**Background**

A small maker of wooden gifts sells through design shops and gallery dealers. The dealers ask for a desk automaton, a wooden sea turtle that swims in the air above a closed base. Buyers are adults who leave it running on a desk or shelf and will pick it up, touch it and hold a flipper. It is a premium product, so looks and smooth motion come before cost.

**Goals**

- Body, head and all four flippers move together in a calm stroke of 3 to 5 s.
- The front flippers beat through at least 45 degrees.
- It runs for 4 hours on a charge, and also while it charges.
- A held flipper stops the movement without damage.
- A dealer can change the battery with a screwdriver.

**Constraints**

- Volume: 300 a year.
- Space with everything moving: 330 mm wide, 200 mm deep, 240 mm high.
- Mass: 650 g at most.
- Charging: any 5 V USB-C lead, with room for a plug overmould of 12.5 by 7 mm.
- Loads, none of which may leave damage: 50 N down on the shell, at its middle and 20 mm further back; 30 N on the control; 10 N down on the head; 1.2 N at a front flipper's tip, up, down or backward.
- Environment: dry rooms, no sealing needed.
- The machinery stays out of sight, and no lead may run to the turtle.
- The maker is a small wood and metal workshop. This volume does not pay for moulding tools, and one person assembles each piece by hand.

# The design

## What the stroke and the hands demand

Moving the turtle takes little. A front blade of about 9 g acts some 70 mm out from its lift axis, about 0.006 N m an arm. Lifting the body takes about 1.4 N. Hands load it far more: 50 N behind the middle of the shell bends whatever carries the body, and 1.2 N at a flipper tip acts on a 110 mm lever. An upward push of about that size also tips the whole 582 g over, so a higher limit means little.

## One motor below, or several above

Small servos in the body would need leads up the supports. Those would show, and would flex about 4,000 times on one charge (17 strokes a minute for 4 h). One gearmotor in the base drives everything through cranks and closed linkages, so the timing is mechanical and nothing electrical leaves the base.

The front flippers could be lifted from inside the body too. The slide there moves about 4.5 mm, so a 55 degree beat would need a lever of 4.9 mm, and the tip load would become 1.2 × 110 / 4.9 = 27 N on small pins. A wire from the base to each arm acts about 15 mm from the lift axis, and the same push gives 1.2 × 110 / 15.2 = 8.7 N.

## Two brass rods that make it swim

The rear rod is fixed in the body. Its foot rides on a crank of 3 mm throw, and it slides through a pivoted guide about 33 mm higher. That one crank gives 6 mm of heave and about 5 degrees of pitch each way.

This rod carries the body. With 50 N acting 30 mm behind it and the body leaning back, the moment at the guide is 50 × (30 + 13) = 2,150 N mm. On 3.5 mm square brass (section modulus 7.1 mm³) that is about 300 MPa, just under the 310 MPa or so of half-hard C360, but only while the rod stays straight. A 3 mm rod would see 480 MPa and bend.

A 3.5 mm rod would bend too. A mean 1,900 N mm over its 98 free millimetres, on average 86 mm below the load, moves the load back by at least 1,900 × 98 × 86 / (97,000 × 12.5) = 13 mm. Then 50 × (43 + 13) = 2,800 N mm gives 390 MPa, past yield. So the rear rod is 4 mm square. Its bending above the guide moves the load about 2,350 × 98 × 86 / (97,000 × 21.3) = 10 mm, and that below the guide adds 2 mm. With 12 mm in all, 50 × 55 / 10.7 = 257 MPa, under yield if the bar is half-hard.

The foot then pushes its crank screw with 83 N sideways and 50 N down, 97 N in all, 2.25 mm from the crank. An M1.6 thread would see 97 × 2.25 / 0.202 = 1,080 MPa. The screw is therefore M2 with a 2.5 mm shoulder, and sees 97 × 2.25 / 0.42 = 520 MPa.

The front rod is a connecting rod from a 4.3 mm crank to a rocker in the body. The rocker carries the head and nods it about 13 degrees.

## Sharing one nod among seven joints

A pin in the rocker's toe moves an acetal slide fore and aft. Cross slots in the slide sweep both shoulders and both rear flippers. A bent wire link turns the head as it nods. A short rod from the body to a 7 mm lever on each blade folds the elbow as the arm sweeps back. The slide's guide slots allow 7 mm of travel, so scatter between pieces does not bring a pin to an end.

The lift axis rises 20 degrees toward the front, so the arm reaches forward as it sinks.

## A wire that springs back

Each drive wire is 1.2 mm spring-hard stainless, 144 mm between ball centres. It buckles at π² × 193,000 × 0.102 / 144² = 9.3 N. The board limits the motor to 0.18 A, about 0.1 N m at the crankshaft, which on a 12 mm crank is 8.3 N. If a flipper is held in the middle of its stroke, the motor stalls before the wire bows. Near the ends the crank's lever is shorter and the force higher; a pushing wire can bow there, and should spring back. A 1.0 mm wire would buckle at 4.5 N.

## Gears and bearings

The motor is an N20 of 30 rpm at 3 V. A 20-tooth brass pinion drives two 40-tooth acetal gears on the rod cranks, and a third gear takes the motion on to the flipper crankshaft. That gives 15 turns a minute unloaded at 3 V, nearly 17 under load on the cell's 3.7 V and 19 to 20 on USB, where the motor gets 4.3 V. The stroke needs about 0.02 N m at the crankshaft and 0.09 N m is available.

The stainless shafts run in flanged bronze bushes. One tooth out would spoil the stroke, so each gear has a hole for a 1.5 mm rigging pin that drops into the frame while the gears are meshed.

The frame is printed in PETG. Its bush seats and motor pilot are reamed in one jig, because printed holes would not hold the gear centres.

## Wood outside, nylon inside

The base is beech, 160 by 100 mm with its top 66 mm above the table, routed from below, above and behind. Hollowing it keeps the mass down. Shell, belly and sleeves are walnut; head and flippers are beech. All are routed and drilled, so no tool is bought for a shape.

The levers and the body frame are laser-sintered PA12, which allows lugs, bosses and tenons at odd angles without moulds. Their pivot holes are then cut to size. Pivot screws seat on brass inserts; pins are pressed into reamed holes. The cranks and the two square rods are brass, cut from bar and flat.

## Supply and leads

A 400 mAh lithium cell is taped to the side of the rear bay. One board holds the USB-C socket, charger, motor limit and latching switch, under a brass button. Two leads run to the motor through a clip, and three to the cell. Their plugs have different pole counts and cannot be swapped.

## Building and opening it

1. The button, board and light pipe go into the base.
2. The drive is built and timed on the bench, then goes in from below with both rods standing. Two screws hold it through the top and two under the ledge.
3. The cell, the clip and the plugs follow.
4. The turtle is built on its frame, lowered onto the rods and screwed to them from the side.
5. The wires pass down through their slots and are turned into their lower links until the flippers stand level.
6. Sleeves, head, shell, cover and pads close it.

For a new battery, four cover screws come out; the cell is then unplugged and peeled off.

## Check against the brief

- **Everything moves, 3 to 5 s:** to be tested. A stroke takes 3.6 s at the cell's 3.7 V, but on USB or a full cell it comes close to 3 s. A fast motor would go below, so the board must steady its voltage, which it doesn't yet.
- **Front beat of 45 degrees:** met, about 55. The wire rises 24 mm, but the body rises with it and takes some back.
- **4 hours:** met by calculation, 0.4 Ah × 3.7 V / 0.3 W = 4.9 h, less what the low-voltage cut-off leaves in the cell. Four hours take 0.32 Ah, so cut-off and ageing may cost a fifth. It also runs on USB while charging.
- **Held flipper:** to be tested. In the middle of the stroke the motor stalls at 8.3 N, and the wire buckles at 9.3 N. Near the ends the force is higher, so the wire may bow or pull harder on its ball links. That peak must be set against the links' rating. A held rear flipper has no springy wire: about 100 / 4.3 = 23 N in the front rod puts 23 × 11 / 20 = 13 N on the slide, more near the ends, and the nylon tails must be worked out for it.
- **Battery change:** met, with a screwdriver.
- **Space:** met. The span stays under 300 mm in any pose, the height is about 206 mm, and the depth about 167 mm with the snout furthest forward.
- **650 g:** met, 582 g.
- **USB-C:** met for the plug, with a 13 by 7.5 mm relief for the overmould. The CC resistors that a C-to-C lead needs aren't in the model yet.
- **50 N on the shell:** to be tested. Toward the back the 4 mm rod sees 257 MPa and, if half-hard, stays under yield, but the rear crank is turned back with up to 0.3 N m. That loads the gearbox and the set screw in its acetal gear well beyond running torque, and the rod's foot pushes its M2 crank screw, whose thread runs 0.5 mm from the shaft's bore, sideways with about 2,750 / 33 = 83 N; all three are still to be tested. The gearbox sees 0.15 N m; if it isn't rated for that, the pinion needs a slipping clutch.
- **30 N on the button:** to be tested. The board spans 39 mm between screws and stands its 50 MPa or so, but the small switch under the button takes the whole push. If it can't, the gap under the button's head must shrink from 1.6 to under 1 mm, so that the base stops it.
- **10 N on the head:** to be tested. It puts about 10 × 57 / 11 = 52 N into the front rod and the nylon rocker, whose stress is still to be worked out, and turns the front crank back with 52 × 4.3 = 220 N mm.
- **1.2 N at a tip:** to be tested. Up or down it gives 8.7 N in the wire. Downward the arm's weight adds 0.4 N, close to buckling, so the wire must be thicker if it doesn't spring back. Backward it puts about 1.2 × 97 / 7 = 17 N into the elbow rod's small ball links, whose rating must be looked up.
- **Dry rooms, no lead to the turtle:** met. The slots in the top are open, so dust can enter.
- **Machinery out of sight:** met for motor, gears and cranks. The rods, the wires and parts of the arm joints show, so the rest is missed. A turtle held up in the air cannot hide them cheaply; may they stay in view? That is for the buyer to say before release.
- **300 a year without moulds:** met. Hand assembly is long, with many small screws and a timing step.
- **Cost:** not costed.

design.py (build123d, millimetres) builds the pieces and their assembly, and ends with product, the parts list, where each made piece names the folder of its shop programs. Its other words: bodies: what moves as one, the first standing still; joins: how the copies of a body hold; joints: a tree, each at 0 in the pose drawn; holds_by: the pair that keeps a setting, or hand, or load; loops: pins that close a linkage; couples: gears, screws, belts and cables; followers: pushed along until they touch; cables: drawn only; order: each copy with the way it comes from, and how far; show: about six seconds of the product at work; along: threaded on before the wire is fixed; yearly: how many are made in a year; spec: the ratings, loads, sizes and flows of such a product; drives: what moves each axis. Part 1 of 3:

FILE: design.py
"""Wooden sea turtle automaton: one gearmotor in the base works the body, the head and all four flippers."""

import functools
from bisect import bisect
from itertools import accumulate
from math import acos, asin, atan2, copysign, cos, degrees, exp, hypot, pi, radians, sin, sqrt, tan

from build123d import *


# ---- Base. The head points to -y; the turtle's left is +x.
BASE_L, BASE_W, BASE_R = 160, 100, 32
TOP, TOP_EDGE, FOOT_EDGE = 66, 8, 2
PAD_D, PAD_H = 10, 2
CEILING = 61
ROOM_W, ROOM_FRONT, ROOM_BACK, ROOM_R = 85, -63, 24, 10  # room for the drive
BAY_W, BAY_BACK, BAY_R, LEDGE, CHANNEL_W = 58, 73, 7.5, 46, 25  # bay for cell and board
COVER_L, COVER_W, COVER_R, COVER_T, COVER_PLAY = 152, 91, 28, 3, 0.3
COVER_SCREWS = [(x * side, y) for x, y in ((20, -70.5), (37, 46)) for side in (1, -1)]
PADS = [(32 * side, y) for y in (-59, 60) for side in (1, -1)]
WIRE_SLOT_X, WIRE_SLOT_Y, WIRE_SLOT_L, WIRE_SLOT_W = 38, -36, 30, 3.8
ROD_SLOT_W, ROD_SLOTS = 5.5, [(-18.3, 15.5), (8.25, 8.5)]  # middle and length
SLOT_R = 1.1  # the cutter's radius in square slots
WALL_X, TOP_SCREWS = -12, (-54, -2)
TOP_HOLE, TOP_SINK, COVER_HOLE, COVER_SINK = 2.2, 4.2, 2.8, 5.2
COVER_PILOT, BOARD_PILOT = (1.8, 11), (1.5, 10)  # diameter and depth
BUTTON_Y, BUTTON_D, BUTTON_T, BUTTON_GAP, BUTTON_SHANK, BUTTON_HOLE = 41.5, 11, 1.8, 1.6, 6.7, 7
RING_GROOVE, RING_D, RING_T = 5, 11, 0.7  # DIN 6799 clip under the top
LIGHT_X, LIGHT_Z, LIGHT_D, LIGHT_L = 9.5, 2.5, 3, 13  # a light pipe brings the charging lamp out beside the socket
USB_OPENING, USB_RELIEF, USB_LIP, USB_CORNER = (9.6, 3.9), (13, 7.5), 1, 1.6  # USB-C socket and plug overmould
USB_CUTS = [(USB_RELIEF, BASE_L / 2 - BAY_BACK - USB_LIP), (USB_OPENING, BASE_L / 2 - BAY_BACK + 2)]
ROOMS = [(ROOM_W, ROOM_FRONT, ROOM_BACK, CEILING, ROOM_R), (BAY_W, ROOM_BACK - ROOM_R, BAY_BACK, LEDGE, BAY_R), (CHANNEL_W, ROOM_BACK - ROOM_R, BAY_BACK, CEILING, BAY_R)]
TOP_SLOTS = [*[(side * WIRE_SLOT_X, WIRE_SLOT_Y, WIRE_SLOT_W, WIRE_SLOT_L) for side in (1, -1)], *[(0, y, ROD_SLOT_W, long) for y, long in ROD_SLOTS]]

# ---- Drive
MODULE, GEAR_Z, PINION_Z, BACKLASH = 0.5, 40, 20, 0.08
GEAR_FACE, GEAR_HUB, GEAR_HUB_D, GEAR_NOSE_D = 4, 4, 12, 6  # the right wire crank stops on the nose of its gear
TIMING_R, TIMING_D = 7.5, 1.5  # a rigging pin through each gear into the frame sets the timing
PINION_FACE, PINION_HUB, PINION_HUB_D, PINION_SET_Z = 3.5, 4, 8, 4.9
SHAFT_Z, FRONT_Y, REAR_Y = 22, -18, 8
CRANKSHAFT_Y = FRONT_Y - MODULE * GEAR_Z
MOTOR_Y = (FRONT_Y + REAR_Y) / 2
MOTOR_Z = SHAFT_Z + sqrt((MODULE * (GEAR_Z + PINION_Z) / 2) ** 2 - (REAR_Y - MOTOR_Y) ** 2)
BORE, SEAT_D, JOURNAL_D, FLAT = 3, 2.97, 3.96, 1.1  # FLAT: from the shaft's axis
BUSH_BORE, BUSH_OD, BUSH_L, BUSH_FLANGE, BUSH_T, BUSH_SEAT = 4, 8, 4, 12, 2, 7.97  # ISO 2795 bush; a gear or crank behind each flange keeps it in
WALL_T, WEB_T, END_PLAY = 8, 1.7, 0.1
WALL_OUT, WALL_IN = WALL_X - WALL_T / 2, WALL_X + WALL_T / 2
POST_IN, POST_OUT = 21.7, 27.7  # the crankshaft's second bearing
GEAR_X = WALL_OUT - BUSH_T - END_PLAY
DISC_X, DISC_T, REAR_DISC_T, FRONT_DISC_D, REAR_DISC_D = WALL_IN + BUSH_T + END_PLAY, 3.9, 3.65, 14, 10
CRANK_X, CRANK_T, CRANK_HUB_D, CRANK_END_D = POST_OUT + BUSH_T + END_PLAY, 4.6, 9, 5
GEAR_L, PINION_L = CRANK_X + GEAR_X, PINION_FACE + PINION_HUB
WIRE_THROW, FRONT_THROW, REAR_THROW = 12, 4.3, 3
GUIDE_Y, GUIDE_Z, GUIDE_OFFSET = 12, 55, 4
GUIDE_W, GUIDE_L, GUIDE_H, GUIDE_PLAY, GUIDE_MOUTH, LUG_OUT = 12, 11, 10, 0.2, 6.1, 8
MOTOR_W, MOTOR_H, MOTOR_GEARS, MOTOR_CAN, MOTOR_BOSS, MOTOR_HOLES, MOTOR_SHAFT_L, MOTOR_FLAT = 12, 10, 9, 15, 4, 9, 10, 1  # N20
MOTOR_PILOT, MOTOR_SCREW_HOLE, MOTOR_PLAY = 4.03, 1.8, 0.4  # the reamed pilot takes the motor's boss and sets both meshes; the pocket stands clear
PINION_DEEP = MOTOR_SHAFT_L - WEB_T - BUSH_T - END_PLAY  # the motor's shaft bottoms in the pinion
WALL_FRONT, WALL_LOW, BRIDGE_W, BRIDGE_T, WALL_WINDOW, WALL_WINDOW_SIZE = -58, 12, 14, 6, (-30, 44), 14
FLANGE_W, FLANGE_T, TONGUE_L, TONGUE_PLAY = 10, 4, 4, 0.25  # the frame lies against the back of its room, with its tongue in the channel
EAR_X, EAR_Y, EAR_W, EAR_END, EAR_HOLE = 19.5, 31, 8, 34.5, 2.4
EAR_SCREWS = [(EAR_X * side, EAR_Y) for side in (1, -1)]
SET_D, SET_L, GEAR_SET_L, LEAD_IN = 2, 3, 5, 0.3

# ---- Pivots: headed pins, and shoulder screws that seat on brass inserts
PIN, POST, RUNNING, TIGHT = 2, 2.5, 0.05, -0.03  # a hole is drilled so much over its pin, or reamed so much under
SHORT_PIN_L, LONG_PIN_L, NECK_PIN_L, PIN_HEAD_H = 8, 24, 14, 0.6
SIDE_PLAY = 0.15  # on each side of a printed hub
THREAD, THREAD_L, SCREW_HEAD_D, SCREW_HEAD_H = 1.6, 3, 3.5, 1.3
POST_THREAD, POST_THREAD_L, POST_HEAD_D = 2, 3.5, 3.8  # shoulders and hips
INSERT_L, BOSS_R = {THREAD: 3, POST_THREAD: 4}, 2.4  # an insert is 1 larger than its thread
ROD, ROD_END, ROD_TOP, ROD_POINT, ROD_SHOULDER, ROD_TOP_SHOULDER = 3.5, 2.7, 2.2, 2.9, 4, 6
REAR_ROD_W, REAR_ROD_SHOULDER = 4, 4.5  # the rear rod carries the body, so it and its crank screw are thicker
BODY_HEIGHT = 137  # from the rear rod's crank pin to the rim of the shell
WIRE_D, WIRE_PITCH, WIRE_THREAD_L = 1.2, 0.25, 4  # spring-hard pushrods with a ball link at each end
BALL_D, BALL_Z, BALL_L, BALL_COLLAR, BALL_PLAY = 3.5, 2.2, 3.8, 2.2, 0.02
RING_OD, RING_W, SHANK_D, SHANK_L, WIRE_START = 4.8, 1.4, 2.4, 6.5, 3  # from the ball's centre
EYE_WIRE_D, EYE_BORE, EYE_TURN, EYE_SHOULDER = 1, 2.2, 280, 2  # the neck link

# ---- Electrics
BOARD_W, BOARD_FRONT, BOARD_BACK, BOARD_T, BOARD_R, BOARD_HOLE = 45, 35, 72.7, 1.6, 3, 2.4
BOARD_SCREWS = [(EAR_X * side, y) for y in (41.5, 65) for side in (1, -1)]
SOCKET_X, SOCKET_Y, POLE_PITCH = 5, 50.5, 2  # JST PH
MOTOR_POLES, CELL_POLES = 2, 3
USB_W, USB_H, USB_L = 8.94, 3.26, 6.8
USB_Y = BAY_BACK + USB_LIP - 0.1 - USB_L / 2
SWITCH_W, SWITCH_OUT, SWITCH_TRAVEL, SWITCH_LOCK, STEM_X, STEM_Y = 8, 12.5, 2.5, 1.5, 3, 2
SWITCH_PINS, SWITCH_HOLE = (2.54, 5), 0.9
CLIP_Y, CLIP_Z, LEAD_D = 34, 27, 1
CELL_L, CELL_W, CELL_T, CELL_Y, CELL_Z, TAPE_T = 36.5, 25, 5, 44, 24, 1

# ---- The turtle, in its own frame: origin on the rear rod at the rim of the shell
# y, half width, height, fullness, share of gable
SHELL = [(-38, 20.2, 28.5, 4.4, 0.03), (-33, 23.8, 29.7, 3.9, 0.07), (-24, 32, 31.5, 3.5, 0.16), (-13, 40.5, 33, 3.5, 0.24), (-2, 40.5, 33, 3.5, 0.28), (12, 38, 32.5, 3.4, 0.3),
         (26, 33.5, 31.5, 3.3, 0.34), (38, 27, 29, 3, 0.4), (48, 17, 24.5, 2.7, 0.47), (54, 7.5, 18.5, 2.4, 0.5), (57, 2, 9, 2.2, 0.5)]
KEEL, KEEL_W = 0.03, 0.12  # of the height and the half width
HOLLOW = [(-39, 17.5, 26, 6, 0), (-36.5, 17.9, 26.1, 5.6, 0), (-32, 20.5, 26.3, 4.4, 0.02), (-24, 28, 27, 3.5, 0.1), (-15, 34, 28.5, 3.3, 0.18), (-4, 25, 28.5, 3.4, 0.1), (4, 25, 28, 3.4, 0.1), (15, 31, 27.5, 3.2, 0.24),
          (26, 29.5, 26.5, 3.1, 0.28), (37, 23, 23.5, 2.8, 0.3), (43, 17, 19.5, 2.5, 0.25), (47, 11, 14.5, 2.3, 0.15), (48.5, 5, 9.5, 2.1, 0.05)]  # open for the neck; narrow where the screws go in
SHOULDER_ARCH = [(-38.6, 9.6), (-37.3, 7.6), (-35.5, 7), (-33.4, 8.6), (-31.1, 11.9), (-26, 15.4), (-21, 16), (-16.5, 12.5), (-12.5, 5), (-8, 0.5), (-4, -1)]  # y, z
HIP_ARCH = [(12, -1), (18, 2), (28, 5.5), (38, 7), (45, 5.5), (48.5, -1)]
LINE_ANGLE, LINE_DEEP = 105, 0.45
MARGIN = [(11, -32), (15.5, -28.8), (20, -25.5), (29, -18.5), (36.5, -8.5), (36, 5), (32.5, 20), (26.5, 33), (17, 44), (6, 51)]
SCUTE = dict(a=(9, -17.5), b=(23, -6.5), c=(13, 4.5), d=(20.5, 13), e=(12, 24), f=(16, 34))
SHELL_LINES = [[MARGIN[1], SCUTE["a"]], *[[SCUTE[p], SCUTE[q]] for p, q in ("ab", "bc", "cd", "de", "ef")], [SCUTE["f"], (10, 48.5)],
               [SCUTE["a"], (2.5, -13.5)], [SCUTE["c"], (2.5, 10)], [SCUTE["e"], (2.5, 28)], [SCUTE["b"], (36.4, -6.5)], [SCUTE["d"], (34.3, 13)], [SCUTE["e"], (28.6, 29)],
               [MARGIN[0], (11.5, -36.5)], [MARGIN[2], (22, -30)], [MARGIN[3], (31, -21)]]
RIM_SEAMS = [((35.2, -10.8), (-11.8, 6)), (MARGIN[5], (5.5, 1.5)), (MARGIN[6], (21, 4.8)), (MARGIN[7], (34.3, 8)), (MARGIN[8], (45, 8.4))]  # from the margin in plan, down to y, z
RIM_R = 0.8
BELLY = [(0, -39), (9, -37), (16, -32), (22.5, -25), (29, -15.5), (34, -4), (34.5, 5), (29, 13), (21, 20), (17.5, 31), (13, 42), (7, 51.5), (0, 56.5)]
BELLY_LEVELS = [(-2.5, 0), (-4, 0.2), (-5.5, 1.3), (-7.1, 3.3), (-8.5, 6)]  # z, inset
BELLY_FLOOR, BELLY_POCKET = -6, [(0, -33), (6, -32), (9, -27), (9, -15), (7.6, -5), (7, 4), (0, 7.5)]  # round the rocker and the column
SHELL_SCREWS, SHELL_SEAT, SHELL_PILOT = [(29.5, 0), (-29.5, 0), (0, 53)], -4, (1.2, 7.5)
BELLY_PADS, BELLY_HOLE, BELLY_SPOT = (8, 8, 6), 2, 4
FRAME_SCREWS, FRAME_PILOT = [(x * side, y) for x, y in ((11.5, -6), (6.5, 21)) for side in (1, -1)], 1.4
THROAT_Y, THROAT_Z, THROAT_R = -27, -6.3, 18

# Head: y, half width, bottom, top, share of gable; in its own frame, from the end of the neck
HEAD = [(0, 13.6, -9.8, 11.5, 0), (-7.5, 14.1, -10.8, 11.2, 0), (-11.5, 14.7, -11.6, 11.6, 0), (-15.5, 16.5, -12.7, 14, 0), (-22.5, 19, -14.3, 18.6, 0.06), (-30, 19.6, -14.6, 21.2, 0.15), (-37.5, 18.5, -13.2, 19.8, 0.22),
        (-43, 15.3, -9.8, 15.6, 0.27), (-47, 11.3, -6, 11.4, 0.3), (-50, 7, -3.2, 7.2, 0.3), (-51.7, 3.3, -1.4, 3.8, 0.2)]  # it ends in a small flat
HEAD_FULL, HEAD_MID, NOSE_RIDGE = (3.2, 2.55), 0.35, 0.2  # the ridge is a share of the gable
EYE_Y, EYE_Z, EYE_L, EYE_H = -35, 5.5, 5.5, 3.3
LID, LID_L, LID_R = (10.8, -33, 7.5), 11.5, 8.5  # the mound over the eye
BROW = [(-42, 9.5), (-38, 13), (-32, 14.6), (-25, 12)]  # y, z
LID_FOLD = [(-42, 6), (-39.3, 9.3), (-35, 10.8), (-30.3, 9.8), (-27.3, 6.5)]
MOUTH = [(-51, -0.5), (-49, -1.3), (-45, -2.5), (-38, -3.5), (-34, -3.3)]
FOLDS = [[(-18, -135), (-15.8, -100), (-15.7, -55), (-16, 0), (-15.7, 55), (-15.8, 100), (-18, 135)], [(-7.5, 75), (-8.7, 95), (-10, 115)], [(-12, 112), (-13, 124), (-14.3, 135)],
         [(-29, 42), (-23, 34), (-22, 14), (-26, 5)], [(-23, 34), (-19.5, 42), (-17, 50)]]  # y, angle from the top
NOSTRIL, NOSTRIL_D, NOSTRIL_DEEP = (3.5, -48.6), 1, 2
HEAD_TILT, HEAD_SEAT, HEAD_TENON_X, HEAD_TENON_D, HEAD_TENON_L = 9, (0, -4.5, -0.7), 5, 4, 10  # tenons

# Front blade: x, leading edge, trailing edge, middle height, thickness, twist
BLADE = [(3, -9, 4.5, -2.4, 5.5, 0), (4.5, -11, 8, -2.2, 7.2, 0), (8, -12.2, 12, -2, 8, 1), (17, -12.5, 15.7, -1.7, 7.8, 0), (32, -11.7, 18.6, -2.1, 7.2, -2), (46, -10, 19.8, -3.5, 7, -4), (58, -7.1, 17.8, -4.1, 7, -7),
         (70, -3.6, 18.3, -2.7, 6, -10), (80, 0.6, 16.8, -0.3, 4.7, -12), (89, 5, 13.8, 2.2, 3.6, -12), (95, 7.3, 11, 4.2, 2.5, -11), (96.5, 8.4, 9.8, 4.8, 1.2, -11)]
BLADE_DROOP, BLADE_TWIST = 10, -18
NOTCH, NOTCH_R, BLADE_SEAT = (1.6, 1.2), 3.7, (0.2, -1.9)
TENON_D, TENON_START, TENON_END, TENON_Z, GLUE = 4.8, 2.6, 16, -2, 0.1

# Rear flipper: outline, in its own frame from the hip axis
FLIPPER = [(9, -3), (14, -8), (21, -12), (30, -15.5), (43, -18.7), (52, -18.2), (56.8, -15), (57.2, -8.7), (59, -2), (58.6, 2.8), (55.8, 6.5), (55.2, 11), (52, 14.4), (45.5, 14.2), (39, 15.2), (31, 13), (24, 11), (15, 7.3), (9, 3)]
FLIPPER_ROOT, FLIPPER_T, FLIPPER_TAPER = 14, 6.4, 0.055
FLIPPER_LEVELS = [(-1, 2.2), (-0.6, 0.6), (0, 0), (0.6, 0.6), (1, 2.2)]  # share of the half thickness, inset
FURROWS = [((32, 2.5), (60, 7.2)), ((34, -7), (61, -9))]
FLIPPER_Z, FLIPPER_DROOP, FLIPPER_ROLL = 2, 9.5, 11.5
PEG_Y, PEG_D, PEG_L = 3, 3, 9

# Arm, in the link's frame: x along the arm from the lift axis, z up
SHOULDER, LIFT_AT, ARM_CRANK = (18.5, -23), (6.2, -4, 5), 30
LIFT_SKEW = 20  # the lift axis rises toward the front, so the arm reaches forward as it sinks
ROOT_R, ROOT_W, LIFT_SHOULDER, CHEEK_R, CHEEK_T, LINK_TOP, LINK_BOTTOM = 2.9, 4.8, 5, 2.8, 4.5, 3.8, -1.2
ELBOW, FORK_R, FORK_ROOT, FORK_BOTTOM = (25, 5.3), 2.4, (19.2, 4), -4.2
LINK_BAR = [(3.3, 0.2), (5.2, -2.3), (17, -2.3), (22.5, 4), (21.5, 7.4), (13.2, 2.6), (1.6, 3)]
LINK_FLANGE = [(7.5, 1), (20, 1), (23.5, 7.5), (19.8, 7.5), (19.6, 6.3), (13, 2.5), (12.2, 7.5), (8.3, 7.5)]
TANG_T, TANG_PLAY, TANG_NECK = 4, 0.2, [(0, 2.2), (3.6, 0.4), (4.2, -1.6), (2.2, -3.8)]
LEVER_L, LEVER_ANGLE, LEVER_W, LEVER_R, LEVER_UNDER, ELBOW_LEAST = 7, -150, 3, 2.3, -1.4, 24
WIRE_BALL, ANCHOR = (16, 6.8, 0.8), (26, -13.4)  # on the link and on the body frame
SLEEVE_FRONT, SLEEVE_REAR, SLEEVE_BOTTOM, SLEEVE_T, SLEEVE_LIP, SLEEVE_R = -6.1, 8.3, -2.3, 1.8, 1.5, 3.5
SLEEVE_START, SLEEVE_END, SLEEVE_TIP, SLEEVE_CORNER, SLEEVE_EDGE = 5.8, 28.3, 30.5, 3.5, 0.6
SLEEVE_HOLLOW = [(30.2, -4.6), (28.8, -2), (27.4, 1), (28.3, 4.8), (27.4, 7.3)]
SLEEVE_SCREWS, SLEEVE_HOLE, SLEEVE_PILOT, SLEEVE_BOSS = [(10, 5.6), (20.3, 5.2)], 1.5, 1.15, 4

# Inside the body
DECK_BOTTOM, DECK_TOP, HUB_D, HUB_SHOULDER = BELLY_LEVELS[0][0], 1.5, 6, 8
NOD, ROCKER_ARM, ROCKER_W, TOE_Z, TOE_W, TOE_R = (-17.5, -0.5), 11, 6, 20, 4, 2.2
HUB_L = HUB_SHOULDER - 2 * SIDE_PLAY
TURN_Y, SHELF_TOP, NECK_LUG_T, NECK_LUG_W, NECK_Z, NECK_HUB_D = -10, 6.1, 3, 5.4, 11, 6.6  # on the rocker
NECK_TOP = SHELF_TOP + HUB_SHOULDER + NECK_LUG_T
STEER_X, STEER_Z, STEER_POST_Y = -15, 7, 0
SLIDE_T, SLIDE_SHOULDER, SLIDE_SCREWS, SLIDE_MIDDLE = 2.8, 3, (0, 19), -18.6  # where it stands at half stroke, under the weight of the head
SHOULDER_SLOT, HIP_SLOT = (8.2, 8.3), (4.6, 46.4)  # on the slide
SHOULDER_SLOT_L, HIP_SLOT_L, GUIDE_SLOT_L, SLIDE_HALF_W = 11, 4.6, 9, 15.2  # each slot is longer than its stroke, so no pin knocks on an end
SLIDE_Z = NOD[1] + TOE_Z - SLIDE_T / 2
SLIDE_SEAT = SLIDE_Z - (SLIDE_SHOULDER - SLIDE_T) / 2
HIP, KNUCKLE_TAIL, HIP_TAIL = (12, 29), (-8.5, 15), (-7.5, 2.5)
COLUMN_W, SOCKET_TOP, MAST_SCREW_Z, MAST_THREAD, SPINE_W, SPINE_TOP = 9, 8, 4.5, 2, 3, 12
LUG_R, LUG_T, POST_D, DECK_EDGE = 2.9, 2.8, 6, 18
COLUMN_FOOT, SOCKET_PLAY, RIB_R = BELLY_FLOOR + 0.5, 0.3, 0.6
DECK = [(0, -13), (ROCKER_W / 2 + 0.2, -13), (ROCKER_W / 2 + 0.2, -21), (SHOULDER[0] - 1, SHOULDER[1] - 2.5), (DECK_EDGE, -21), (DECK_EDGE, -15.7), (ANCHOR[0], -15.7), (ANCHOR[0] + 1.5, ANCHOR[1] + 1.9),
        (18, -2), (17, 3), (9.5, 16), (HIP[0] + 1, HIP[1] - 2.5), (HIP[0] - 1.5, HIP[1] + 2.5), (0, 25)]  # left half
BELLY_SLOTS = [(0, REAR_ROD_W + 1.5, REAR_ROD_W + 1.5), (NOD[0] - ROCKER_ARM, ROD + 1.5, ROD + 3)]  # y, width, length

# ---- The pose as drawn
REAR_ANGLE, FRONT_NEAR, CRANK_NEAR = 150, 97, 70  # crank pins, from +y toward +z
NOD_ANGLE, TURN_ANGLE, LIFT_ANGLE, ELBOW_ANGLE = 2.4, 6, 26, 39

BOTTOM, TOPMOST = (Align.CENTER, Align.CENTER, Align.MIN), (Align.CENTER, Align.CENTER, Align.MAX)


def meshed(angle, teeth, line, other_teeth, near):
    """The angle next to 'near' at which a gear meshes with one that stands at 'angle'; 'line' leads from that one to this."""
    first, step = line + 180 - (180 - (line - angle) * teeth) / other_teeth, 360 / other_teeth
    return first + round((near - first) / step) * step


def on_shaft(x, y, z, angle, way=1):
    """A frame on a cross shaft: its z along the shaft, its x turned by angle from +y toward +z."""
    return Location(Plane((x, y, z), x_dir=(0, cos(radians(angle)), sin(radians(angle))), z_dir=(way, 0, 0)))


def at(place, x=0, y=0, z=0):
    return (place * Pos(x, y, z)).position


def way(place, x, y, z):
    return at(place, x, y, z) - place.position


def tail_angle(pivot, tail, slot, slide_y):
    """How far a lever has turned when its tail pin stands in a cross slot of the slide."""
    return 180 - degrees(asin((slide_y + slot[1] - pivot[1]) / hypot(*tail))) - degrees(atan2(tail[1], tail[0]))


def polar(r, angle, centre=(0, 0)):
    return centre[0] + r * cos(radians(angle)), centre[1] + r * sin(radians(angle))


def bore(d, deep):
    """A hole down from each of the present locations, with a lead-in at its mouth."""
    Cylinder(d / 2, deep, align=TOPMOST, mode=Mode.SUBTRACT)
    Cone(d / 2, d / 2 + LEAD_IN, LEAD_IN, align=TOPMOST, mode=Mode.SUBTRACT)


def drill(holes):
    """Holes (mouth, diameter, depth) that are cut to size in a jig."""
    for mouth, d, deep in holes:
        with Locations(mouth):
            bore(d, deep)


def for_insert(seat, thread=THREAD, deep=None):
    return seat, thread + 1, deep or INSERT_L[thread] + 1


MESH_LINE = degrees(atan2(MOTOR_Z - SHAFT_Z, MOTOR_Y - FRONT_Y))
MOTOR_ANGLE = meshed(REAR_ANGLE, GEAR_Z, 180 - MESH_LINE, PINION_Z, 90)
FRONT_ANGLE = meshed(MOTOR_ANGLE, PINION_Z, 180 + MESH_LINE, GEAR_Z, FRONT_NEAR)
CRANK_ANGLE = meshed(FRONT_ANGLE, GEAR_Z, 180, GEAR_Z, CRANK_NEAR)
REAR_PIN = at(on_shaft(0, REAR_Y, SHAFT_Z, REAR_ANGLE), REAR_THROW)
FRONT_PIN = at(on_shaft(0, FRONT_Y, SHAFT_Z, FRONT_ANGLE), FRONT_THROW)
TO_GUIDE = Vector(0, GUIDE_Y, GUIDE_Z) - REAR_PIN
PITCH = degrees(atan2(TO_GUIDE.Y, TO_GUIDE.Z) - asin(GUIDE_OFFSET / TO_GUIDE.length))
REAR_ROD = Pos(REAR_PIN) * Rot(-PITCH, 0, 0)
GUIDE = Pos(0, GUIDE_Y, GUIDE_Z) * Rot(-PITCH, 0, 0) * Pos(0, -GUIDE_OFFSET, 0)
BODY = REAR_ROD * Pos(0, 0, BODY_HEIGHT)
ROCKER = BODY * Pos(0, *NOD) * Rot(-NOD_ANGLE, 0, 0)
NECK = ROCKER * Pos(0, TURN_Y, NECK_Z) * Rot(0, 0, TURN_ANGLE)
HEAD_ON_NECK = Pos(*HEAD_SEAT) * Rot(-HEAD_TILT, 0, 0)
FRONT_SPAN = at(ROCKER, y=-ROCKER_ARM) - FRONT_PIN
FRONT_ROD = Pos(FRONT_PIN) * Rot(-degrees(atan2(FRONT_SPAN.Y, FRONT_SPAN.Z)), 0, 0)
SLIDE_Y = NOD[0] + TOE_Z * sin(radians(NOD_ANGLE))
SWEEP_ANGLE = tail_angle(SHOULDER, KNUCKLE_TAIL, SHOULDER_SLOT, SLIDE_Y)
HIP_ANGLE = tail_angle(HIP, HIP_TAIL, HIP_SLOT, SLIDE_Y)
LEVER = polar(LEVER_L, LEVER_ANGLE)
SIDES = (1, -1)  # left, right
DOWN, ALONG_X = Rot(180, 0, 0), Rot(0, 90, 0)
KNUCKLE = {s: BODY * Pos(s * SHOULDER[0], SHOULDER[1], 0) * Rot(0, 0, s * SWEEP_ANGLE) for s in SIDES}
LIFT_AXIS = {s: Pos(s * LIFT_AT[0], *LIFT_AT[1:]) * Rot(90 - LIFT_SKEW, 0, 0) for s in SIDES}  # on the knuckle; z points forward
LINK = {s: KNUCKLE[s] * Pos(LIFT_AXIS[s].position) * Rot(0, -s * LIFT_ANGLE, 0) * Rot(0, 0, -s * ARM_CRANK) for s in SIDES}
TANG = {s: LINK[s] * Pos(s * ELBOW[0], ELBOW[1], 0) * Rot(0, 0, s * ELBOW_ANGLE) for s in SIDES}
BLADE_ON_TANG = {s: Pos(s * BLADE_SEAT[0], BLADE_SEAT[1], 0) * Rot(0, s * BLADE_DROOP, 0) * Rot(BLADE_TWIST, 0, 0) for s in SIDES}
CARRIER = {s: BODY * Pos(s * HIP[0], HIP[1], 0) * Rot(0, 0, s * HIP_ANGLE) for s in SIDES}
FLIPPER_ON_CARRIER = {s: Pos(0, 0, FLIPPER_Z) * Rot(0, s * FLIPPER_DROOP, 0) * Rot(FLIPPER_ROLL, 0, 0) for s in SIDES}
CRANK = {s: on_shaft(s * CRANK_X, CRANKSHAFT_Y, SHAFT_Z, CRANK_ANGLE, s) for s in SIDES}
# Seats of the balls and shoulder screws, each in the frame of its piece: z runs out along the screw
CRANK_SEAT = Pos(WIRE_THROW, 0, CRANK_T)
WIRE_SEAT = {s: Pos(s * WIRE_BALL[0], *WIRE_BALL[1:]) * Rot(0, 0, s * ARM_CRANK) * Rot(-90, 0, 0) * Pos(0, 0, -BALL_Z) for s in SIDES}
ANCHOR_SEAT = {s: Pos(s * ANCHOR[0], ANCHOR[1], DECK_TOP) for s in SIDES}
LEVER_SEAT = {s: Pos(s * LEVER[0], LEVER[1], LEVER_UNDER) * DOWN for s in SIDES}
LIFT_SEAT = {s: LIFT_AXIS[s] * Pos(0, 0, -LIFT_SHOULDER / 2) for s in SIDES}
SWIVEL_SEATS = [Pos(s * x, y, DECK_TOP) for x, y in (SHOULDER, HIP) for s in SIDES]
SLIDE_SEATS = [Pos(0, y, SLIDE_SEAT) for y in SLIDE_SCREWS]
STEER_SEAT = Pos(STEER_X, 0, STEER_Z - EYE_SHOULDER / 2)
POST_SEAT = Pos(STEER_X, STEER_POST_Y, NOD[1] + NECK_Z + STEER_Z - EYE_SHOULDER / 2)
ROD_TOP_SEAT = Pos(-ROD_SHOULDER / 2, -ROCKER_ARM, 0) * ALONG_X
# Where the heads of the pins stop
GUIDE_PIN, ROCKER_PIN = Pos(LUG_OUT, GUIDE_Y, GUIDE_Z) * ALONG_X, Pos(DECK_EDGE, *NOD) * ALONG_X
TOE_PIN, NECK_PIN = Pos(-TOE_W / 2, 0, TOE_Z) * Rot(0, -90, 0), Pos(0, TURN_Y, NECK_TOP)
ELBOW_PIN = {s: Pos(s * ELBOW[0], ELBOW[1], FORK_BOTTOM) * DOWN for s in SIDES}
MAST_SCREW = Pos(COLUMN_W / 2, 0, MAST_SCREW_Z) * ALONG_X


# ---- Carved forms


def even(rows, count):
    """Rows at even steps, on curves that pass through the given ones and never overshoot them."""
    steps = [hypot(b[0] - a[0], max(abs(v - u) for u, v in zip(a[1:3], b[1:3]))) for a, b in zip(rows, rows[1:])]
    rates = [[(v - u) / h for u, v in zip(a, b)] for a, b, h in zip(rows, rows[1:], steps)]
    slopes = [rates[0], *([2 * p * q / (p + q) if p * q > 0 else 0 for p, q in zip(a, b)] for a, b in zip(rates, rates[1:])), rates[-1]]
    out = []
    for i in range(count):
        s, k = i * sum(steps) / (count - 1), 0
        while k < len(steps) - 1 and s > steps[k]:
            s, k = s - steps[k], k + 1
        t, h = s / steps[k], steps[k]
        out.append([(1 + 2 * t) * (1 - t) ** 2 * a + t * (1 - t) ** 2 * h * p + t * t * (3 - 2 * t) * b + t * t * (t - 1) * h * q for a, b, p, q in zip(rows[k], rows[k + 1], slopes[k], slopes[k + 1])])
    return out


def quarter(fullness, gable=0, keel=0, count=11):
    """A quarter section of unit size from its crown to its side: a full ellipse, partly a gable roof, with a keel."""
    ridge, fine = 0.07, []
    for k in range(201):
        s, z = sin(pi * k / 400) ** (2 / fullness), abs(cos(pi * k / 400)) ** (2 / fullness) * (k < 200)
        roof = (hypot(1, ridge) - hypot(s, ridge)) / (hypot(1, ridge) - ridge)
        fine.append(Vector(s, (1 - gable - keel) * z + gable * roof + keel * exp(-((s / KEEL_W) ** 2))))
    run = [0, *accumulate((b - a).length for a, b in zip(fine, fine[1:]))]
    spots = [(bisect(run, s := run[-1] * (0.4 * k / count + 0.6 * (k / count) ** 2)) - 1, s) for k in range(1, count)]
    return [(p.X, p.Y) for p in (fine[0], *(fine[i] + (fine[i + 1] - fine[i]) * ((s - run[i]) / (run[i + 1] - run[i])) for i, s in spots), fine[-1])]


def ring(points):
    return Wire([Edge.make_spline(points, periodic=True, parameters=list(range(len(points) + 1)))])


def dome(rows, keel, skirt):
    """A carapace through rows; it runs on below its rim by skirt."""
    sections = []
    for y, half, high, fullness, gable in even(rows, 22):
        left = [(s * half, y, z * (high + skirt) - skirt) for s, z in quarter(fullness, gable, keel)]
        points = [(-x, y, z) for x, _, z in left[:0:-1]] + left
        sections.append(Wire([Edge.make_spline(points, parameters=list(range(len(points)))), Edge.make_line(points[-1], points[0])]))
    return Solid.make_loft(sections)


def both_sides(half):
    """A closed outline from its left half, which starts and ends on the centre line."""
    return half + [(-x, y) for x, y in half[-2:0:-1]]


def inset(outline, by):
    """An anticlockwise outline drawn in."""
    ways = [(Vector(*outline[(k + 1) % len(outline)]) - Vector(*outline[k - 1])).normalized() for k in range(len(outline))]
    return [(x - by * w.Y, y + by * w.X) for (x, y), w in zip(outline, ways)]


def dense(points, step=3):
    """Points at short steps along the smooth line through the given ones."""
    line = Edge.make_spline([Vector(*p) for p in points])
    count = max(round(line.length / step), 3)
    return [line.position_at(k / count) for k in range(count + 1)]


def carved(skin, rays, deep):
    """The root of a carved line and the skin's normal along it: deep under where the rays (start inside, direction) leave the skin."""
    line = []
    for start, toward in rays:
        point, normal = max(skin.find_intersection_points(Axis(start, toward)), key=lambda hit: hit[0].dot(Vector(toward)))
        normal *= copysign(1, normal.dot(Vector(toward)))
        line.append((point - normal * deep, normal))
    return line


def other_side(line):
    return [tuple(Vector(-v.X, v.Y, v.Z) for v in station) for station in line]


def groove(line):
    """A vee along a carved line."""
    sections = []
    for k, (root, normal) in enumerate(line):
        across = (line[min(k + 1, len(line) - 1)][0] - line[max(k - 1, 0)][0]).cross(normal).normalized() * tan(radians(LINE_ANGLE / 2))
        sections.append(Wire.make_polygon([root, root + (normal + across) * 2 * LINE_DEEP, root + (normal - across) * 2 * LINE_DEEP]))
    return Solid.make_loft(sections)


def mirrored(shape):
    with BuildPart() as piece:
        add(shape.mirror(Plane.YZ))
    return piece.part


@functools.cache
def shell_skin():
    return dome(SHELL, KEEL, 0)


@functools.cache
def shell_lines():
    """The seams between the plates; where they meet, one runs a little deeper than the other."""
    skin, across = shell_skin(), [(-x, y) for x, y in MARGIN[4::-1]] + [(0, -33)] + MARGIN[:5]
    over = [[((p.X, p.Y, 0), (0, 0, 1)) for p in dense(line)] for line in (across, MARGIN[4:], *SHELL_LINES)]
    starts = [root for root, _ in carved(skin, [((*start, 0), (0, 0, 1)) for start, _ in RIM_SEAMS], 0)]
    side = [[((0, p.X, p.Y), (1, 0, 0)) for p in dense([(start.Y, start.Z), end])] for start, (_, end) in zip(starts, RIM_SEAMS)]
    paths = [carved(skin, rays, LINE_DEEP + 0.04 * (3 - k % 4)) for k, rays in enumerate(over + side)]
    return paths + [other_side(path) for path in paths[1:]]


@functools.cache
def shell_blank():
    with BuildPart() as shell:
        add(shell_skin())
        add(dome(HOLLOW, 0, 1), mode=Mode.SUBTRACT)
        with BuildSketch(Plane.YZ):
            for arch in (SHOULDER_ARCH, HIP_ARCH):
                with BuildLine():
                    Spline(arch)
                    Polyline(arch[-1], (arch[-1][0], -3), (arch[0][0] - 3, -3), (arch[0][0] - 3, arch[0][1]), arch[0])
                make_face()
        extrude(amount=BASE_W / 2, both=True, mode=Mode.SUBTRACT)
        rim = shell.faces().sort_by(SortBy.AREA)[-1].edges()
        fillet(rim.filter_by_position(Axis.Y, SHELL[0][0] - 1, HIP_ARCH[-1][0]), RIM_R)
        with Locations(*SHELL_SCREWS):
            Cylinder(SHELL_PILOT[0] / 2, SHELL_PILOT[1], align=BOTTOM, mode=Mode.SUBTRACT)
    return shell.part


def make_shell():
    with BuildPart() as shell:
        add(shell_blank())
        add([groove(line) for line in shell_lines()], mode=Mode.SUBTRACT)
    return shell.part


def make_belly():
    with BuildPart() as belly:
        add(Solid.make_loft([ring([(x, y, z) for x, y in inset(both_sides(BELLY), by)]) for z, by in BELLY_LEVELS]))
        add(Solid.extrude(Face(ring([(x, y, BELLY_FLOOR) for x, y in both_sides(BELLY_POCKET)])), (0, 0, -BELLY_FLOOR)), mode=Mode.SUBTRACT)
        for spot, pad in zip(SHELL_SCREWS, BELLY_PADS):  # the shell stands on three pads
            with Locations(spot):
                Cylinder(pad / 2, 3, align=TOPMOST)
        with Locations(*[(x, y, SHELL_SEAT) for x, y in SHELL_SCREWS]):
            Cylinder(BELLY_SPOT / 2, 10, align=TOPMOST, mode=Mode.SUBTRACT)
        with BuildSketch(Plane.XZ.offset(-THROAT_Y)):  # scoop under the throat
            with Locations((0, THROAT_Z + THROAT_R)):
                Circle(THROAT_R)
        extrude(amount=THROAT_R, mode=Mode.SUBTRACT)
        with BuildSketch():
            for y, wide, long in BELLY_SLOTS:
                with Locations((0, y)):
                    RectangleRounded(wide, long, SLOT_R)
            with Locations(*FRAME_SCREWS, *SHELL_SCREWS):
                Circle(BELLY_HOLE / 2)
        extrude(amount=-20, mode=Mode.SUBTRACT)
    return belly.part


@functools.cache
def head_skin():
    sections = []
    for y, half, bottom, top, gable in even(HEAD, 20):
        mid = bottom + HEAD_MID * (top - bottom)
        left = [(s * half, y, mid + z * (top - mid)) for s, z in quarter(HEAD_FULL[0], gable, NOSE_RIDGE * gable, 8)]
        jaw = [(half * cos(a) ** (2 / HEAD_FULL[1]), y, mid + (bottom - mid) * sin(a) ** (2 / HEAD_FULL[1])) for a in map(radians, (16, 36, 56, 75))]
        sections.append(ring([(0, y, bottom)] + jaw[::-1] + left[::-1] + [(-x, y, z) for x, _, z in left[1:] + jaw]))
    with BuildPart() as head:
        add(Solid.make_loft(sections))
        for s in SIDES:
            with BuildSketch(Plane((s * LID[0], *LID[1:]), x_dir=(0, 1, 0), z_dir=(0, 0, s))):
                Ellipse(LID_L, LID_R)
                Rectangle(3 * LID_L, LID_R * 2, align=(Align.CENTER, Align.MIN), mode=Mode.INTERSECT)
            revolve(axis=Axis((s * LID[0], *LID[1:]), (0, 1, 0)))
    return head.part


@functools.cache
def head_lines():
    """Lids, brows and mouth, the folds of the neck and the scales of the crown."""
    skin = head_skin()
    lids = [[(EYE_Y - EYE_L, EYE_Z - 0.8), (EYE_Y - 0.6 * EYE_L, EYE_Z + 0.7 * up * EYE_H), (EYE_Y, EYE_Z + up * EYE_H), (EYE_Y + 0.7 * EYE_L, EYE_Z + 0.7 * up * EYE_H), (EYE_Y + EYE_L, EYE_Z - 0.8 * up)] for up in SIDES]
    side = [[((0, p.X, p.Y), (1, 0, 0)) for p in dense(line, 1.5)] for line in (*lids, LID_FOLD, BROW, MOUTH)]
    over = [[((0, p.X, 0), (sin(radians(p.Y * 4)), 0, cos(radians(p.Y * 4)))) for p in dense([(y, a / 4) for y, a in line], 2.5)] for line in FOLDS]
    paths = [carved(skin, rays, LINE_DEEP - 0.05 * (k % 3)) for k, rays in enumerate(over + side)]
    return paths + [other_side(path) for path in paths[1:]]


def nostrils():
    """Mouth and direction of each nostril."""
    point, normal = max(head_skin().find_intersection_points(Axis((*NOSTRIL, 0), (0, 0, 1))), key=lambda hit: hit[0].Z)
    return [Plane((s * point.X, point.Y, point.Z), z_dir=(s * normal.X, normal.Y, normal.Z)) for s in SIDES]


def make_head():
    with BuildPart() as head:
        add(head_skin())
        add([groove(line) for line in head_lines()], mode=Mode.SUBTRACT)
        with Locations(*nostrils()):
            Cylinder(NOSTRIL_D / 2, 2 * NOSTRIL_DEEP, mode=Mode.SUBTRACT)
        with BuildSketch(Plane.XZ):
            with GridLocations(2 * HEAD_TENON_X, 0, 2, 1):
                Circle((HEAD_TENON_D + GLUE) / 2)
        extrude(amount=HEAD_TENON_L + 1, mode=Mode.SUBTRACT)
    return head.part


@functools.cache
def make_left_blade():
    sections = []
    for x, lead, trail, z, thick, twist in even(BLADE, 30):
        turns = [2 * pi * k / 14 for k in range(14)]
        across = [(trail - lead) / 2 * cos(t) for t in turns]
        sections.append(ring([(x, (lead + trail) / 2 + y, z + y * radians(twist) + thick / 2 * copysign(abs(sin(t)) ** 0.8, sin(t)) * (1 - 0.25 * cos(t))) for t, y in zip(turns, across)]))
    with BuildPart() as blade:
        add(Solid.make_loft(sections))
        with Locations(NOTCH):
            Cylinder(NOTCH_R, 20, mode=Mode.SUBTRACT)
        with BuildSketch(Plane.YZ):
            with Locations((0, TENON_Z)):
                Circle((TENON_D + GLUE) / 2)
        extrude(amount=TENON_END + 1, mode=Mode.SUBTRACT)
    return blade.part


def make_right_blade():
    return mirrored(make_left_blade())


def flipper_half(x):
    return (FLIPPER_T - FLIPPER_TAPER * (x - FLIPPER_ROOT)) / 2


@functools.cache
def make_left_rear_flipper():
    with BuildPart() as flipper:
        add(Solid.make_loft([ring([(x, y, share * flipper_half(x)) for x, y in inset(FLIPPER, by)]) for share, by in FLIPPER_LEVELS]))
        split(bisect_by=Plane.YZ.offset(FLIPPER_ROOT))
        for start, end in FURROWS:
            a, b = Vector(*start, flipper_half(start[0]) + 4.1), Vector(*end, flipper_half(end[0]) + 3.2)
            with BuildSketch(Plane(a, z_dir=b - a)):
                Circle(4)
            extrude(amount=(b - a).length, mode=Mode.SUBTRACT)
        with BuildSketch(Plane.YZ.offset(FLIPPER_ROOT)):
            with GridLocations(2 * PEG_Y, 0, 2, 1):
                Circle((PEG_D + GLUE) / 2)
        extrude(amount=PEG_L + 1, mode=Mode.SUBTRACT)
    return flipper.part


def make_right_rear_flipper():
    return mirrored(make_left_rear_flipper())


@functools.cache
def make_left_sleeve():
    top, inner = LINK_TOP + SLEEVE_T, SLEEVE_FRONT + SLEEVE_LIP
    with BuildPart() as sleeve:
        with BuildSketch(Plane.YZ) as section:
            Polygon((SLEEVE_FRONT, SLEEVE_BOTTOM), (inner, SLEEVE_BOTTOM), (inner, LINK_TOP), (SLEEVE_REAR + 1, LINK_TOP), (SLEEVE_REAR + 1, top), (SLEEVE_FRONT, top), align=None)
            for corner, radius in (((SLEEVE_FRONT, top), SLEEVE_R), ((inner, LINK_TOP), 1)):
                fillet(section.vertices().sort_by_distance((*corner, 0))[0], radius)
        extrude(amount=SLEEVE_TIP + 1)
        with BuildSketch() as plan:  # the outer end is hollowed for the elbow, the front lip runs on to a point, and the rear corners are round
            with BuildLine():
                Spline((SLEEVE_TIP, SLEEVE_FRONT - 0.5), *SLEEVE_HOLLOW, (SLEEVE_END - SLEEVE_CORNER, SLEEVE_REAR), tangents=((0, 1), (-1, 0)))
                Polyline((SLEEVE_END - SLEEVE_CORNER, SLEEVE_REAR), (SLEEVE_START, SLEEVE_REAR), (SLEEVE_START, SLEEVE_FRONT - 0.5), (SLEEVE_TIP, SLEEVE_FRONT - 0.5))
            make_face()
            fillet(plan.vertices().sort_by_distance((SLEEVE_START, SLEEVE_REAR, 0))[0], SLEEVE_CORNER + 1)
        extrude(amount=10, both=True, mode=Mode.INTERSECT)
        fillet(sleeve.faces().sort_by(Axis.Z)[-1].edges().sort_by(Axis.Y)[1:], SLEEVE_EDGE)
        with Locations(*[(x, y, top) for x, y in SLEEVE_SCREWS]):
            Hole(SLEEVE_HOLE / 2)
    return sleeve.part


def make_right_sleeve():
    return mirrored(make_left_sleeve())


# ---- Base

LIGHT_HOLE = Pos(LIGHT_X, BASE_L / 2, LEDGE + LIGHT_Z) * Rot(-90, 0, 0)


def make_base():
    with BuildPart() as base:
        with BuildSketch(Plane.XY.offset(PAD_H)):
            RectangleRounded(BASE_W, BASE_L, BASE_R)
        extrude(amount=TOP - PAD_H)
        fillet(base.edges().group_by(Axis.Z)[-1], TOP_EDGE)
        fillet(base.edges().group_by(Axis.Z)[0], FOOT_EDGE)
        with BuildSketch():
            RectangleRounded(COVER_W + 2 * COVER_PLAY, COVER_L + 2 * COVER_PLAY, COVER_R + COVER_PLAY)
        extrude(amount=PAD_H + COVER_T, mode=Mode.SUBTRACT)
        for wide, front, back, up, corner in ROOMS:
            with BuildSketch():
                with Locations((0, (front + back) / 2)):
                    RectangleRounded(wide, back - front, corner)
            extrude(amount=up, mode=Mode.SUBTRACT)
        with BuildSketch(Plane.XY.offset(TOP)):
            for x, y, wide, long in TOP_SLOTS:
                with Locations((x, y)):
                    RectangleRounded(wide, long, SLOT_R)
            with Locations((0, BUTTON_Y)):
                Circle(BUTTON_HOLE / 2)
        extrude(amount=CEILING - TOP, mode=Mode.SUBTRACT)
        with Locations(*[(WALL_X, y, TOP) for y in TOP_SCREWS]):
            CounterSinkHole(TOP_HOLE / 2, TOP_SINK / 2, TOP - CEILING, 90)
        for (wide, high), deep in USB_CUTS:
            with BuildSketch(Plane.XZ.offset(-BASE_L / 2)):
                with Locations((0, LEDGE + USB_H / 2)):
                    RectangleRounded(wide, high, USB_CORNER)
            extrude(amount=deep, mode=Mode.SUBTRACT)
        for spots, z, (d, deep) in ((COVER_SCREWS, PAD_H + COVER_T, COVER_PILOT), (BOARD_SCREWS + EAR_SCREWS, LEDGE, BOARD_PILOT)):
            with Locations(*[(x, y, z) for x, y in spots]):
                Cylinder(d / 2, deep, align=BOTTOM, mode=Mode.SUBTRACT)
        with Locations(LIGHT_HOLE):
            Cylinder((LIGHT_D + GLUE) / 2, LIGHT_L, align=TOPMOST, mode=Mode.SUBTRACT)
    return base.part


def make_cover():
    with BuildPart() as cover:
        with BuildSketch():
            RectangleRounded(COVER_W, COVER_L, COVER_R)
        extrude(amount=COVER_T)
        with Locations(*[Location((x, y, 0), (180, 0, 0)) for x, y in COVER_SCREWS]):
            CounterSinkHole(COVER_HOLE / 2, COVER_SINK / 2, COVER_T, 90)
    return cover.part


BUTTON_Z = LEDGE + SWITCH_OUT - SWITCH_LOCK  # its lower end rests on the stem, here latched in
BUTTON_L = TOP + BUTTON_GAP + BUTTON_T - BUTTON_Z

BUTTON_RISE, GROOVE_W = SWITCH_LOCK + 0.3, RING_T + 0.05  # the clip stops it under the top
GROOVE_TOP = CEILING - BUTTON_RISE - BUTTON_Z


def make_button():
    with BuildPart() as button:
        with BuildSketch(Plane.XZ):
            shank, head, neck = BUTTON_SHANK / 2, BUTTON_D / 2, BUTTON_L - BUTTON_T
            Polygon((0, 0), (shank - LEAD_IN, 0), (shank, LEAD_IN), (shank, neck), (head, neck), (head, BUTTON_L - LEAD_IN), (head - LEAD_IN, BUTTON_L), (0, BUTTON_L), align=None)
            with Locations((RING_GROOVE / 2, GROOVE_TOP)):
                Rectangle(shank, GROOVE_W, align=(Align.MIN, Align.MAX), mode=Mode.SUBTRACT)
        revolve(axis=Axis.Z)
    return button.part


# ---- Drive

SHAFTS_Y, SHAFT_ANGLES = (CRANKSHAFT_Y, FRONT_Y, REAR_Y), (CRANK_ANGLE, FRONT_ANGLE, REAR_ANGLE)
LUG_IN = WALL_IN + GUIDE_W + 2 * GUIDE_PLAY
GUIDE_MIDDLE, GUIDE_SQUARE = (WALL_IN + GUIDE_PLAY + GUIDE_W / 2, GUIDE_OFFSET + 3 - GUIDE_L / 2), REAR_ROD_W + 0.1
GEARS = [on_shaft(GEAR_X, y, SHAFT_Z, angle, -1) for y, angle in zip(SHAFTS_Y, SHAFT_ANGLES)]
DRIVE_HOLES = [(GUIDE_PIN, PIN + TIGHT, LONG_PIN_L), *[(gear * Pos(-TIMING_R, 0, GEAR_X - WALL_OUT), TIMING_D, WALL_T) for gear in GEARS]]


def make_drive_frame():
    low, under, cheek, ear = WALL_LOW, CEILING - BRIDGE_T, GUIDE_H / 2, LEDGE - FLANGE_T
    with BuildPart() as frame:
        with BuildSketch(Plane.YZ.offset(WALL_OUT)):
            Polygon((WALL_FRONT, CEILING), (WALL_FRONT, under - 5), (CRANKSHAFT_Y - 8, low + 5), (CRANKSHAFT_Y - 5, low), (REAR_Y + 6, low), (REAR_Y + 10, low + 5), (ROOM_BACK, ear), (ROOM_BACK, CEILING), align=None)
            with Locations(WALL_WINDOW):
                Rectangle(WALL_WINDOW_SIZE, WALL_WINDOW_SIZE, rotation=45, mode=Mode.SUBTRACT)  # a window that prints without support
        extrude(amount=WALL_T)
        with BuildSketch(Plane.XZ.offset(-CRANKSHAFT_Y)):  # bridge and post for the crankshaft's far bearing
            foot = SHAFT_Z - BRIDGE_W / 2
            Polygon((WALL_IN, CEILING), (WALL_IN, under - 7), (0, under), (POST_IN - 8, under), (POST_IN, under - 10), (POST_IN, foot), (POST_OUT, foot), (POST_OUT, CEILING), align=None)
        extrude(amount=BRIDGE_W / 2, both=True)
        with BuildSketch(Plane.XY.offset(CEILING)):  # fork for the rod guide
            Polygon((WALL_IN, ROOM_BACK), (WALL_IN, GUIDE_Y + cheek), (LUG_IN, GUIDE_Y + cheek), (LUG_IN, GUIDE_Y - cheek), (LUG_OUT, GUIDE_Y - cheek), (LUG_OUT, ROOM_BACK), align=None)
        extrude(amount=GUIDE_Z - cheek - CEILING)
        with Locations((WALL_OUT, WALL_FRONT, CEILING)):  # flange against the ceiling
            Box(FLANGE_W, ROOM_BACK - WALL_FRONT, FLANGE_T, align=(Align.MAX, Align.MIN, Align.MAX))
        with Locations((0, ROOM_BACK, ear)):  # cross wall, and the ears that are screwed up to the ledge
            Box(2 * EAR_X + EAR_W, FLANGE_T, CEILING - ear, align=(Align.CENTER, Align.MAX, Align.MIN))
            with GridLocations(2 * EAR_X, 0, 2, 1):
                Box(EAR_W, EAR_END - ROOM_BACK, FLANGE_T, align=(Align.CENTER, Align.MIN, Align.MIN))
        with BuildSketch(Plane.XZ.offset(-ROOM_BACK)) as tongue:
            with Locations((0, (LEDGE + CEILING) / 2)):
                Rectangle(CHANNEL_W - 2 * TONGUE_PLAY, CEILING - LEDGE)
            chamfer(tongue.vertices().group_by(Axis.Y)[-1], 1)
        extrude(amount=-TONGUE_L)
        with BuildSketch(Plane.YZ.offset(WALL_OUT + WEB_T)):
            with Locations((MOTOR_Y, MOTOR_Z)):
                Rectangle(MOTOR_H + 2 * MOTOR_PLAY, MOTOR_W + 2 * MOTOR_PLAY)
        extrude(amount=WALL_T, mode=Mode.SUBTRACT)
        with BuildSketch(Plane.YZ.offset(WALL_OUT)):
            with Locations(*[(y, SHAFT_Z) for y in SHAFTS_Y]):
                Circle(BUSH_SEAT / 2)
            with Locations((MOTOR_Y, MOTOR_Z)):
                Circle(MOTOR_PILOT / 2)
                with GridLocations(0, MOTOR_HOLES, 1, 2):
                    Circle(MOTOR_SCREW_HOLE / 2)
        extrude(amount=POST_OUT - WALL_OUT, mode=Mode.SUBTRACT)
        chamfer(frame.edges().filter_by(GeomType.CIRCLE).filter_by(lambda e: round(2 * e.radius, 2) in (BUSH_SEAT, MOTOR_PILOT)), LEAD_IN)
        drill(DRIVE_HOLES)
        with Locations(*[(WALL_X, y, CEILING) for y in TOP_SCREWS]):
            bore(1.6, 9)
        with Locations(*[(x, y, LEDGE) for x, y in EAR_SCREWS]):
            Hole(EAR_HOLE / 2, FLANGE_T)
    return frame.part


GUIDE_BORE = Pos(GUIDE_MIDDLE[0] + GUIDE_W / 2, GUIDE_OFFSET, 0) * ALONG_X


def make_rod_guide():
    with BuildPart() as guide:
        with BuildSketch():
            with Locations(GUIDE_MIDDLE):
                Rectangle(GUIDE_W, GUIDE_L)
            Rectangle(GUIDE_SQUARE, GUIDE_SQUARE, mode=Mode.SUBTRACT)
        extrude(amount=GUIDE_H / 2, both=True)
        with Locations((0, 0, GUIDE_H / 2)):
            Cone(0, GUIDE_MOUTH / 2, GUIDE_MOUTH / 2, align=TOPMOST, mode=Mode.SUBTRACT)
        with Locations(GUIDE_BORE):
            bore(PIN + RUNNING, GUIDE_W)
    return guide.part


def toothed(teeth):
    """Involute teeth, 20 degrees, one of them on +x."""
    pitch, pressure = MODULE * teeth / 2, radians(20)
    base, root, tip = pitch * cos(pressure), pitch - 1.25 * MODULE, pitch + MODULE

    def flank(r, k, side):
        roll = acos(min(base / r, 1))
        fillet_angle = 0.15 * MODULE / r * (r == root)
        angle = 2 * pi * k / teeth + side * ((pi * MODULE / 2 - BACKLASH) / (2 * pitch) + tan(pressure) - pressure - tan(roll) + roll + fillet_angle)
        return r * cos(angle), r * sin(angle)

    with BuildSketch() as wheel:
        with BuildLine():
            for k in range(teeth):
                ThreePointArc(*[flank(r, k, -1) for r in (root, pitch, tip)])
                Line(flank(tip, k, -1), flank(tip, k, 1))
                ThreePointArc(*[flank(r, k, 1) for r in (tip, pitch, root)])
                Line(flank(root, k, 1), flank(root, k + 1, -1))
        make_face()
    return wheel.sketch


def shaft_seat(deep, set_z, hub_d):
    """The bore of a gear or crank, entered from z = 0, and the hole for its set screw, which comes from -x."""
    with Locations(DOWN):
        bore(BORE, deep)
    with Locations(Location((0, 0, set_z), (0, -90, 0))):
        Cylinder(SET_D / 2, hub_d, align=BOTTOM, mode=Mode.SUBTRACT)


def make_gear():
    teeth = toothed(GEAR_Z)
    with BuildPart() as gear:
        extrude(teeth, GEAR_FACE)
        Cylinder(GEAR_HUB_D / 2, GEAR_FACE + GEAR_HUB, align=BOTTOM)
        Cylinder(GEAR_NOSE_D / 2, GEAR_L, align=BOTTOM)
        shaft_seat(GEAR_L, GEAR_FACE + GEAR_HUB / 2, GEAR_HUB_D)
        with Locations((-TIMING_R, 0, GEAR_FACE)):
            bore(TIMING_D, GEAR_FACE)
    return gear.part


def make_pinion():
    teeth = toothed(PINION_Z)
    with BuildPart() as pinion:
        extrude(teeth, PINION_FACE)
        Cylinder(PINION_HUB_D / 2, PINION_L, align=BOTTOM)
        shaft_seat(PINION_DEEP, PINION_SET_Z, PINION_HUB_D)
    return pinion.part


# Along x: the ends of each shaft, the shoulders of its journal on which gear and crank stop, and its flats (from, to)
GEAR_END, CRANK_END = GEAR_X - GEAR_FACE - GEAR_HUB, CRANK_X + CRANK_T
CRANKSHAFT = (-CRANK_END, CRANK_END), (GEAR_X, CRANK_X), [(-CRANK_END, GEAR_END + GEAR_HUB), (CRANK_X + 0.5, CRANK_END)]
STUB_SHAFT = (GEAR_END - 1, DISC_X + REAR_DISC_T - 0.2), (GEAR_X, DISC_X), [(GEAR_END - 1, GEAR_END + GEAR_HUB), (DISC_X + 0.5, DISC_X + DISC_T)]


def shaft_profile(ends, journal):
    seat, shoulder = SEAT_D / 2, JOURNAL_D / 2
    return [(seat - LEAD_IN, ends[0]), (seat, ends[0] + LEAD_IN), (seat, journal[0]), (shoulder, journal[0]), (shoulder, journal[1]), (seat, journal[1]), (seat, ends[1] - LEAD_IN), (seat - LEAD_IN, ends[1])]


def flatted_shaft(ends, journal, flats):
    with BuildPart() as shaft:
        with BuildSketch(Plane.XZ):
            Polygon((0, ends[0]), *shaft_profile(ends, journal), (0, ends[1]), align=None)
        revolve(axis=Axis.Z)
        for start, end in flats:
            with Locations((-FLAT, 0, start)):
                Box(BORE, BORE, end - start, align=(Align.MAX, Align.CENTER, Align.MIN), mode=Mode.SUBTRACT)
    return shaft.part


def make_crankshaft():
    return flatted_shaft(*CRANKSHAFT)


def make_stub_shaft():
    return flatted_shaft(*STUB_SHAFT)


def make_wire_crank():
    with BuildPart() as crank:
        with BuildSketch():
            add(lever_outline((0, 0), CRANK_HUB_D / 2, (WIRE_THROW, 0), CRANK_END_D / 2))
        extrude(amount=CRANK_T)
        shaft_seat(CRANK_T, CRANK_T / 2, CRANK_HUB_D)
        with Locations(CRANK_SEAT):
            Hole(THREAD / 2)
    return crank.part


def rod_crank(d, throw, thick=DISC_T, thread=THREAD):
    with BuildPart() as crank:
        Cylinder(d / 2, thick, align=BOTTOM)
        shaft_seat(thick, REAR_DISC_T / 2, d)
        with Locations((throw, 0, 0)):
            Hole(thread / 2)
    return crank.part


def make_front_crank():
    return rod_crank(FRONT_DISC_D, FRONT_THROW)


def make_rear_crank():
    return rod_crank(REAR_DISC_D, REAR_THROW, REAR_DISC_T, POST_THREAD)


# ---- Rods and wires

FRONT_ROD_L = FRONT_SPAN.length
# Width, pin, upper end, and the heights of the plain and of the tapped cross holes; z = 0 is the crank pin
FRONT_ROD_SIZES = ROD, PIN, FRONT_ROD_L + ROD_TOP, (0, FRONT_ROD_L), ()
REAR_ROD_SIZES = REAR_ROD_W, POST, BODY_HEIGHT + SOCKET_TOP, (0,), (BODY_HEIGHT + MAST_SCREW_Z,)


def square_rod(wide, pin, top, eyes, threads):
    corner = wide * sqrt(2) / 2
    point_l = corner - ROD_POINT / 2  # each end is turned to a short cone, which leads it in
    with BuildPart() as rod:
        with Locations((0, 0, -ROD_END)):
            Box(wide, wide, top + ROD_END, align=BOTTOM)
        with BuildSketch(Plane.XZ):
            Polygon((0, -ROD_END), (ROD_POINT / 2, -ROD_END), (corner + 1, point_l + 1 - ROD_END), (corner + 1, top - point_l - 1), (ROD_POINT / 2, top), (0, top), align=None)
        revolve(axis=Axis.Z, mode=Mode.INTERSECT)
        drill([(Pos(wide / 2, 0, z) * ALONG_X, pin + RUNNING, wide) for z in eyes])
        for z in threads:
            with Locations(Pos(wide / 2, 0, z) * ALONG_X):
                Hole(MAST_THREAD / 2)
    return rod.part


def make_front_rod():
    return square_rod(*FRONT_ROD_SIZES)


def make_rear_rod():
    return square_rod(*REAR_ROD_SIZES)


def span_frame(start, end, across):
    along = (end - start).normalized()
    return Location(Plane(start, x_dir=across - along * across.dot(along), z_dir=along))
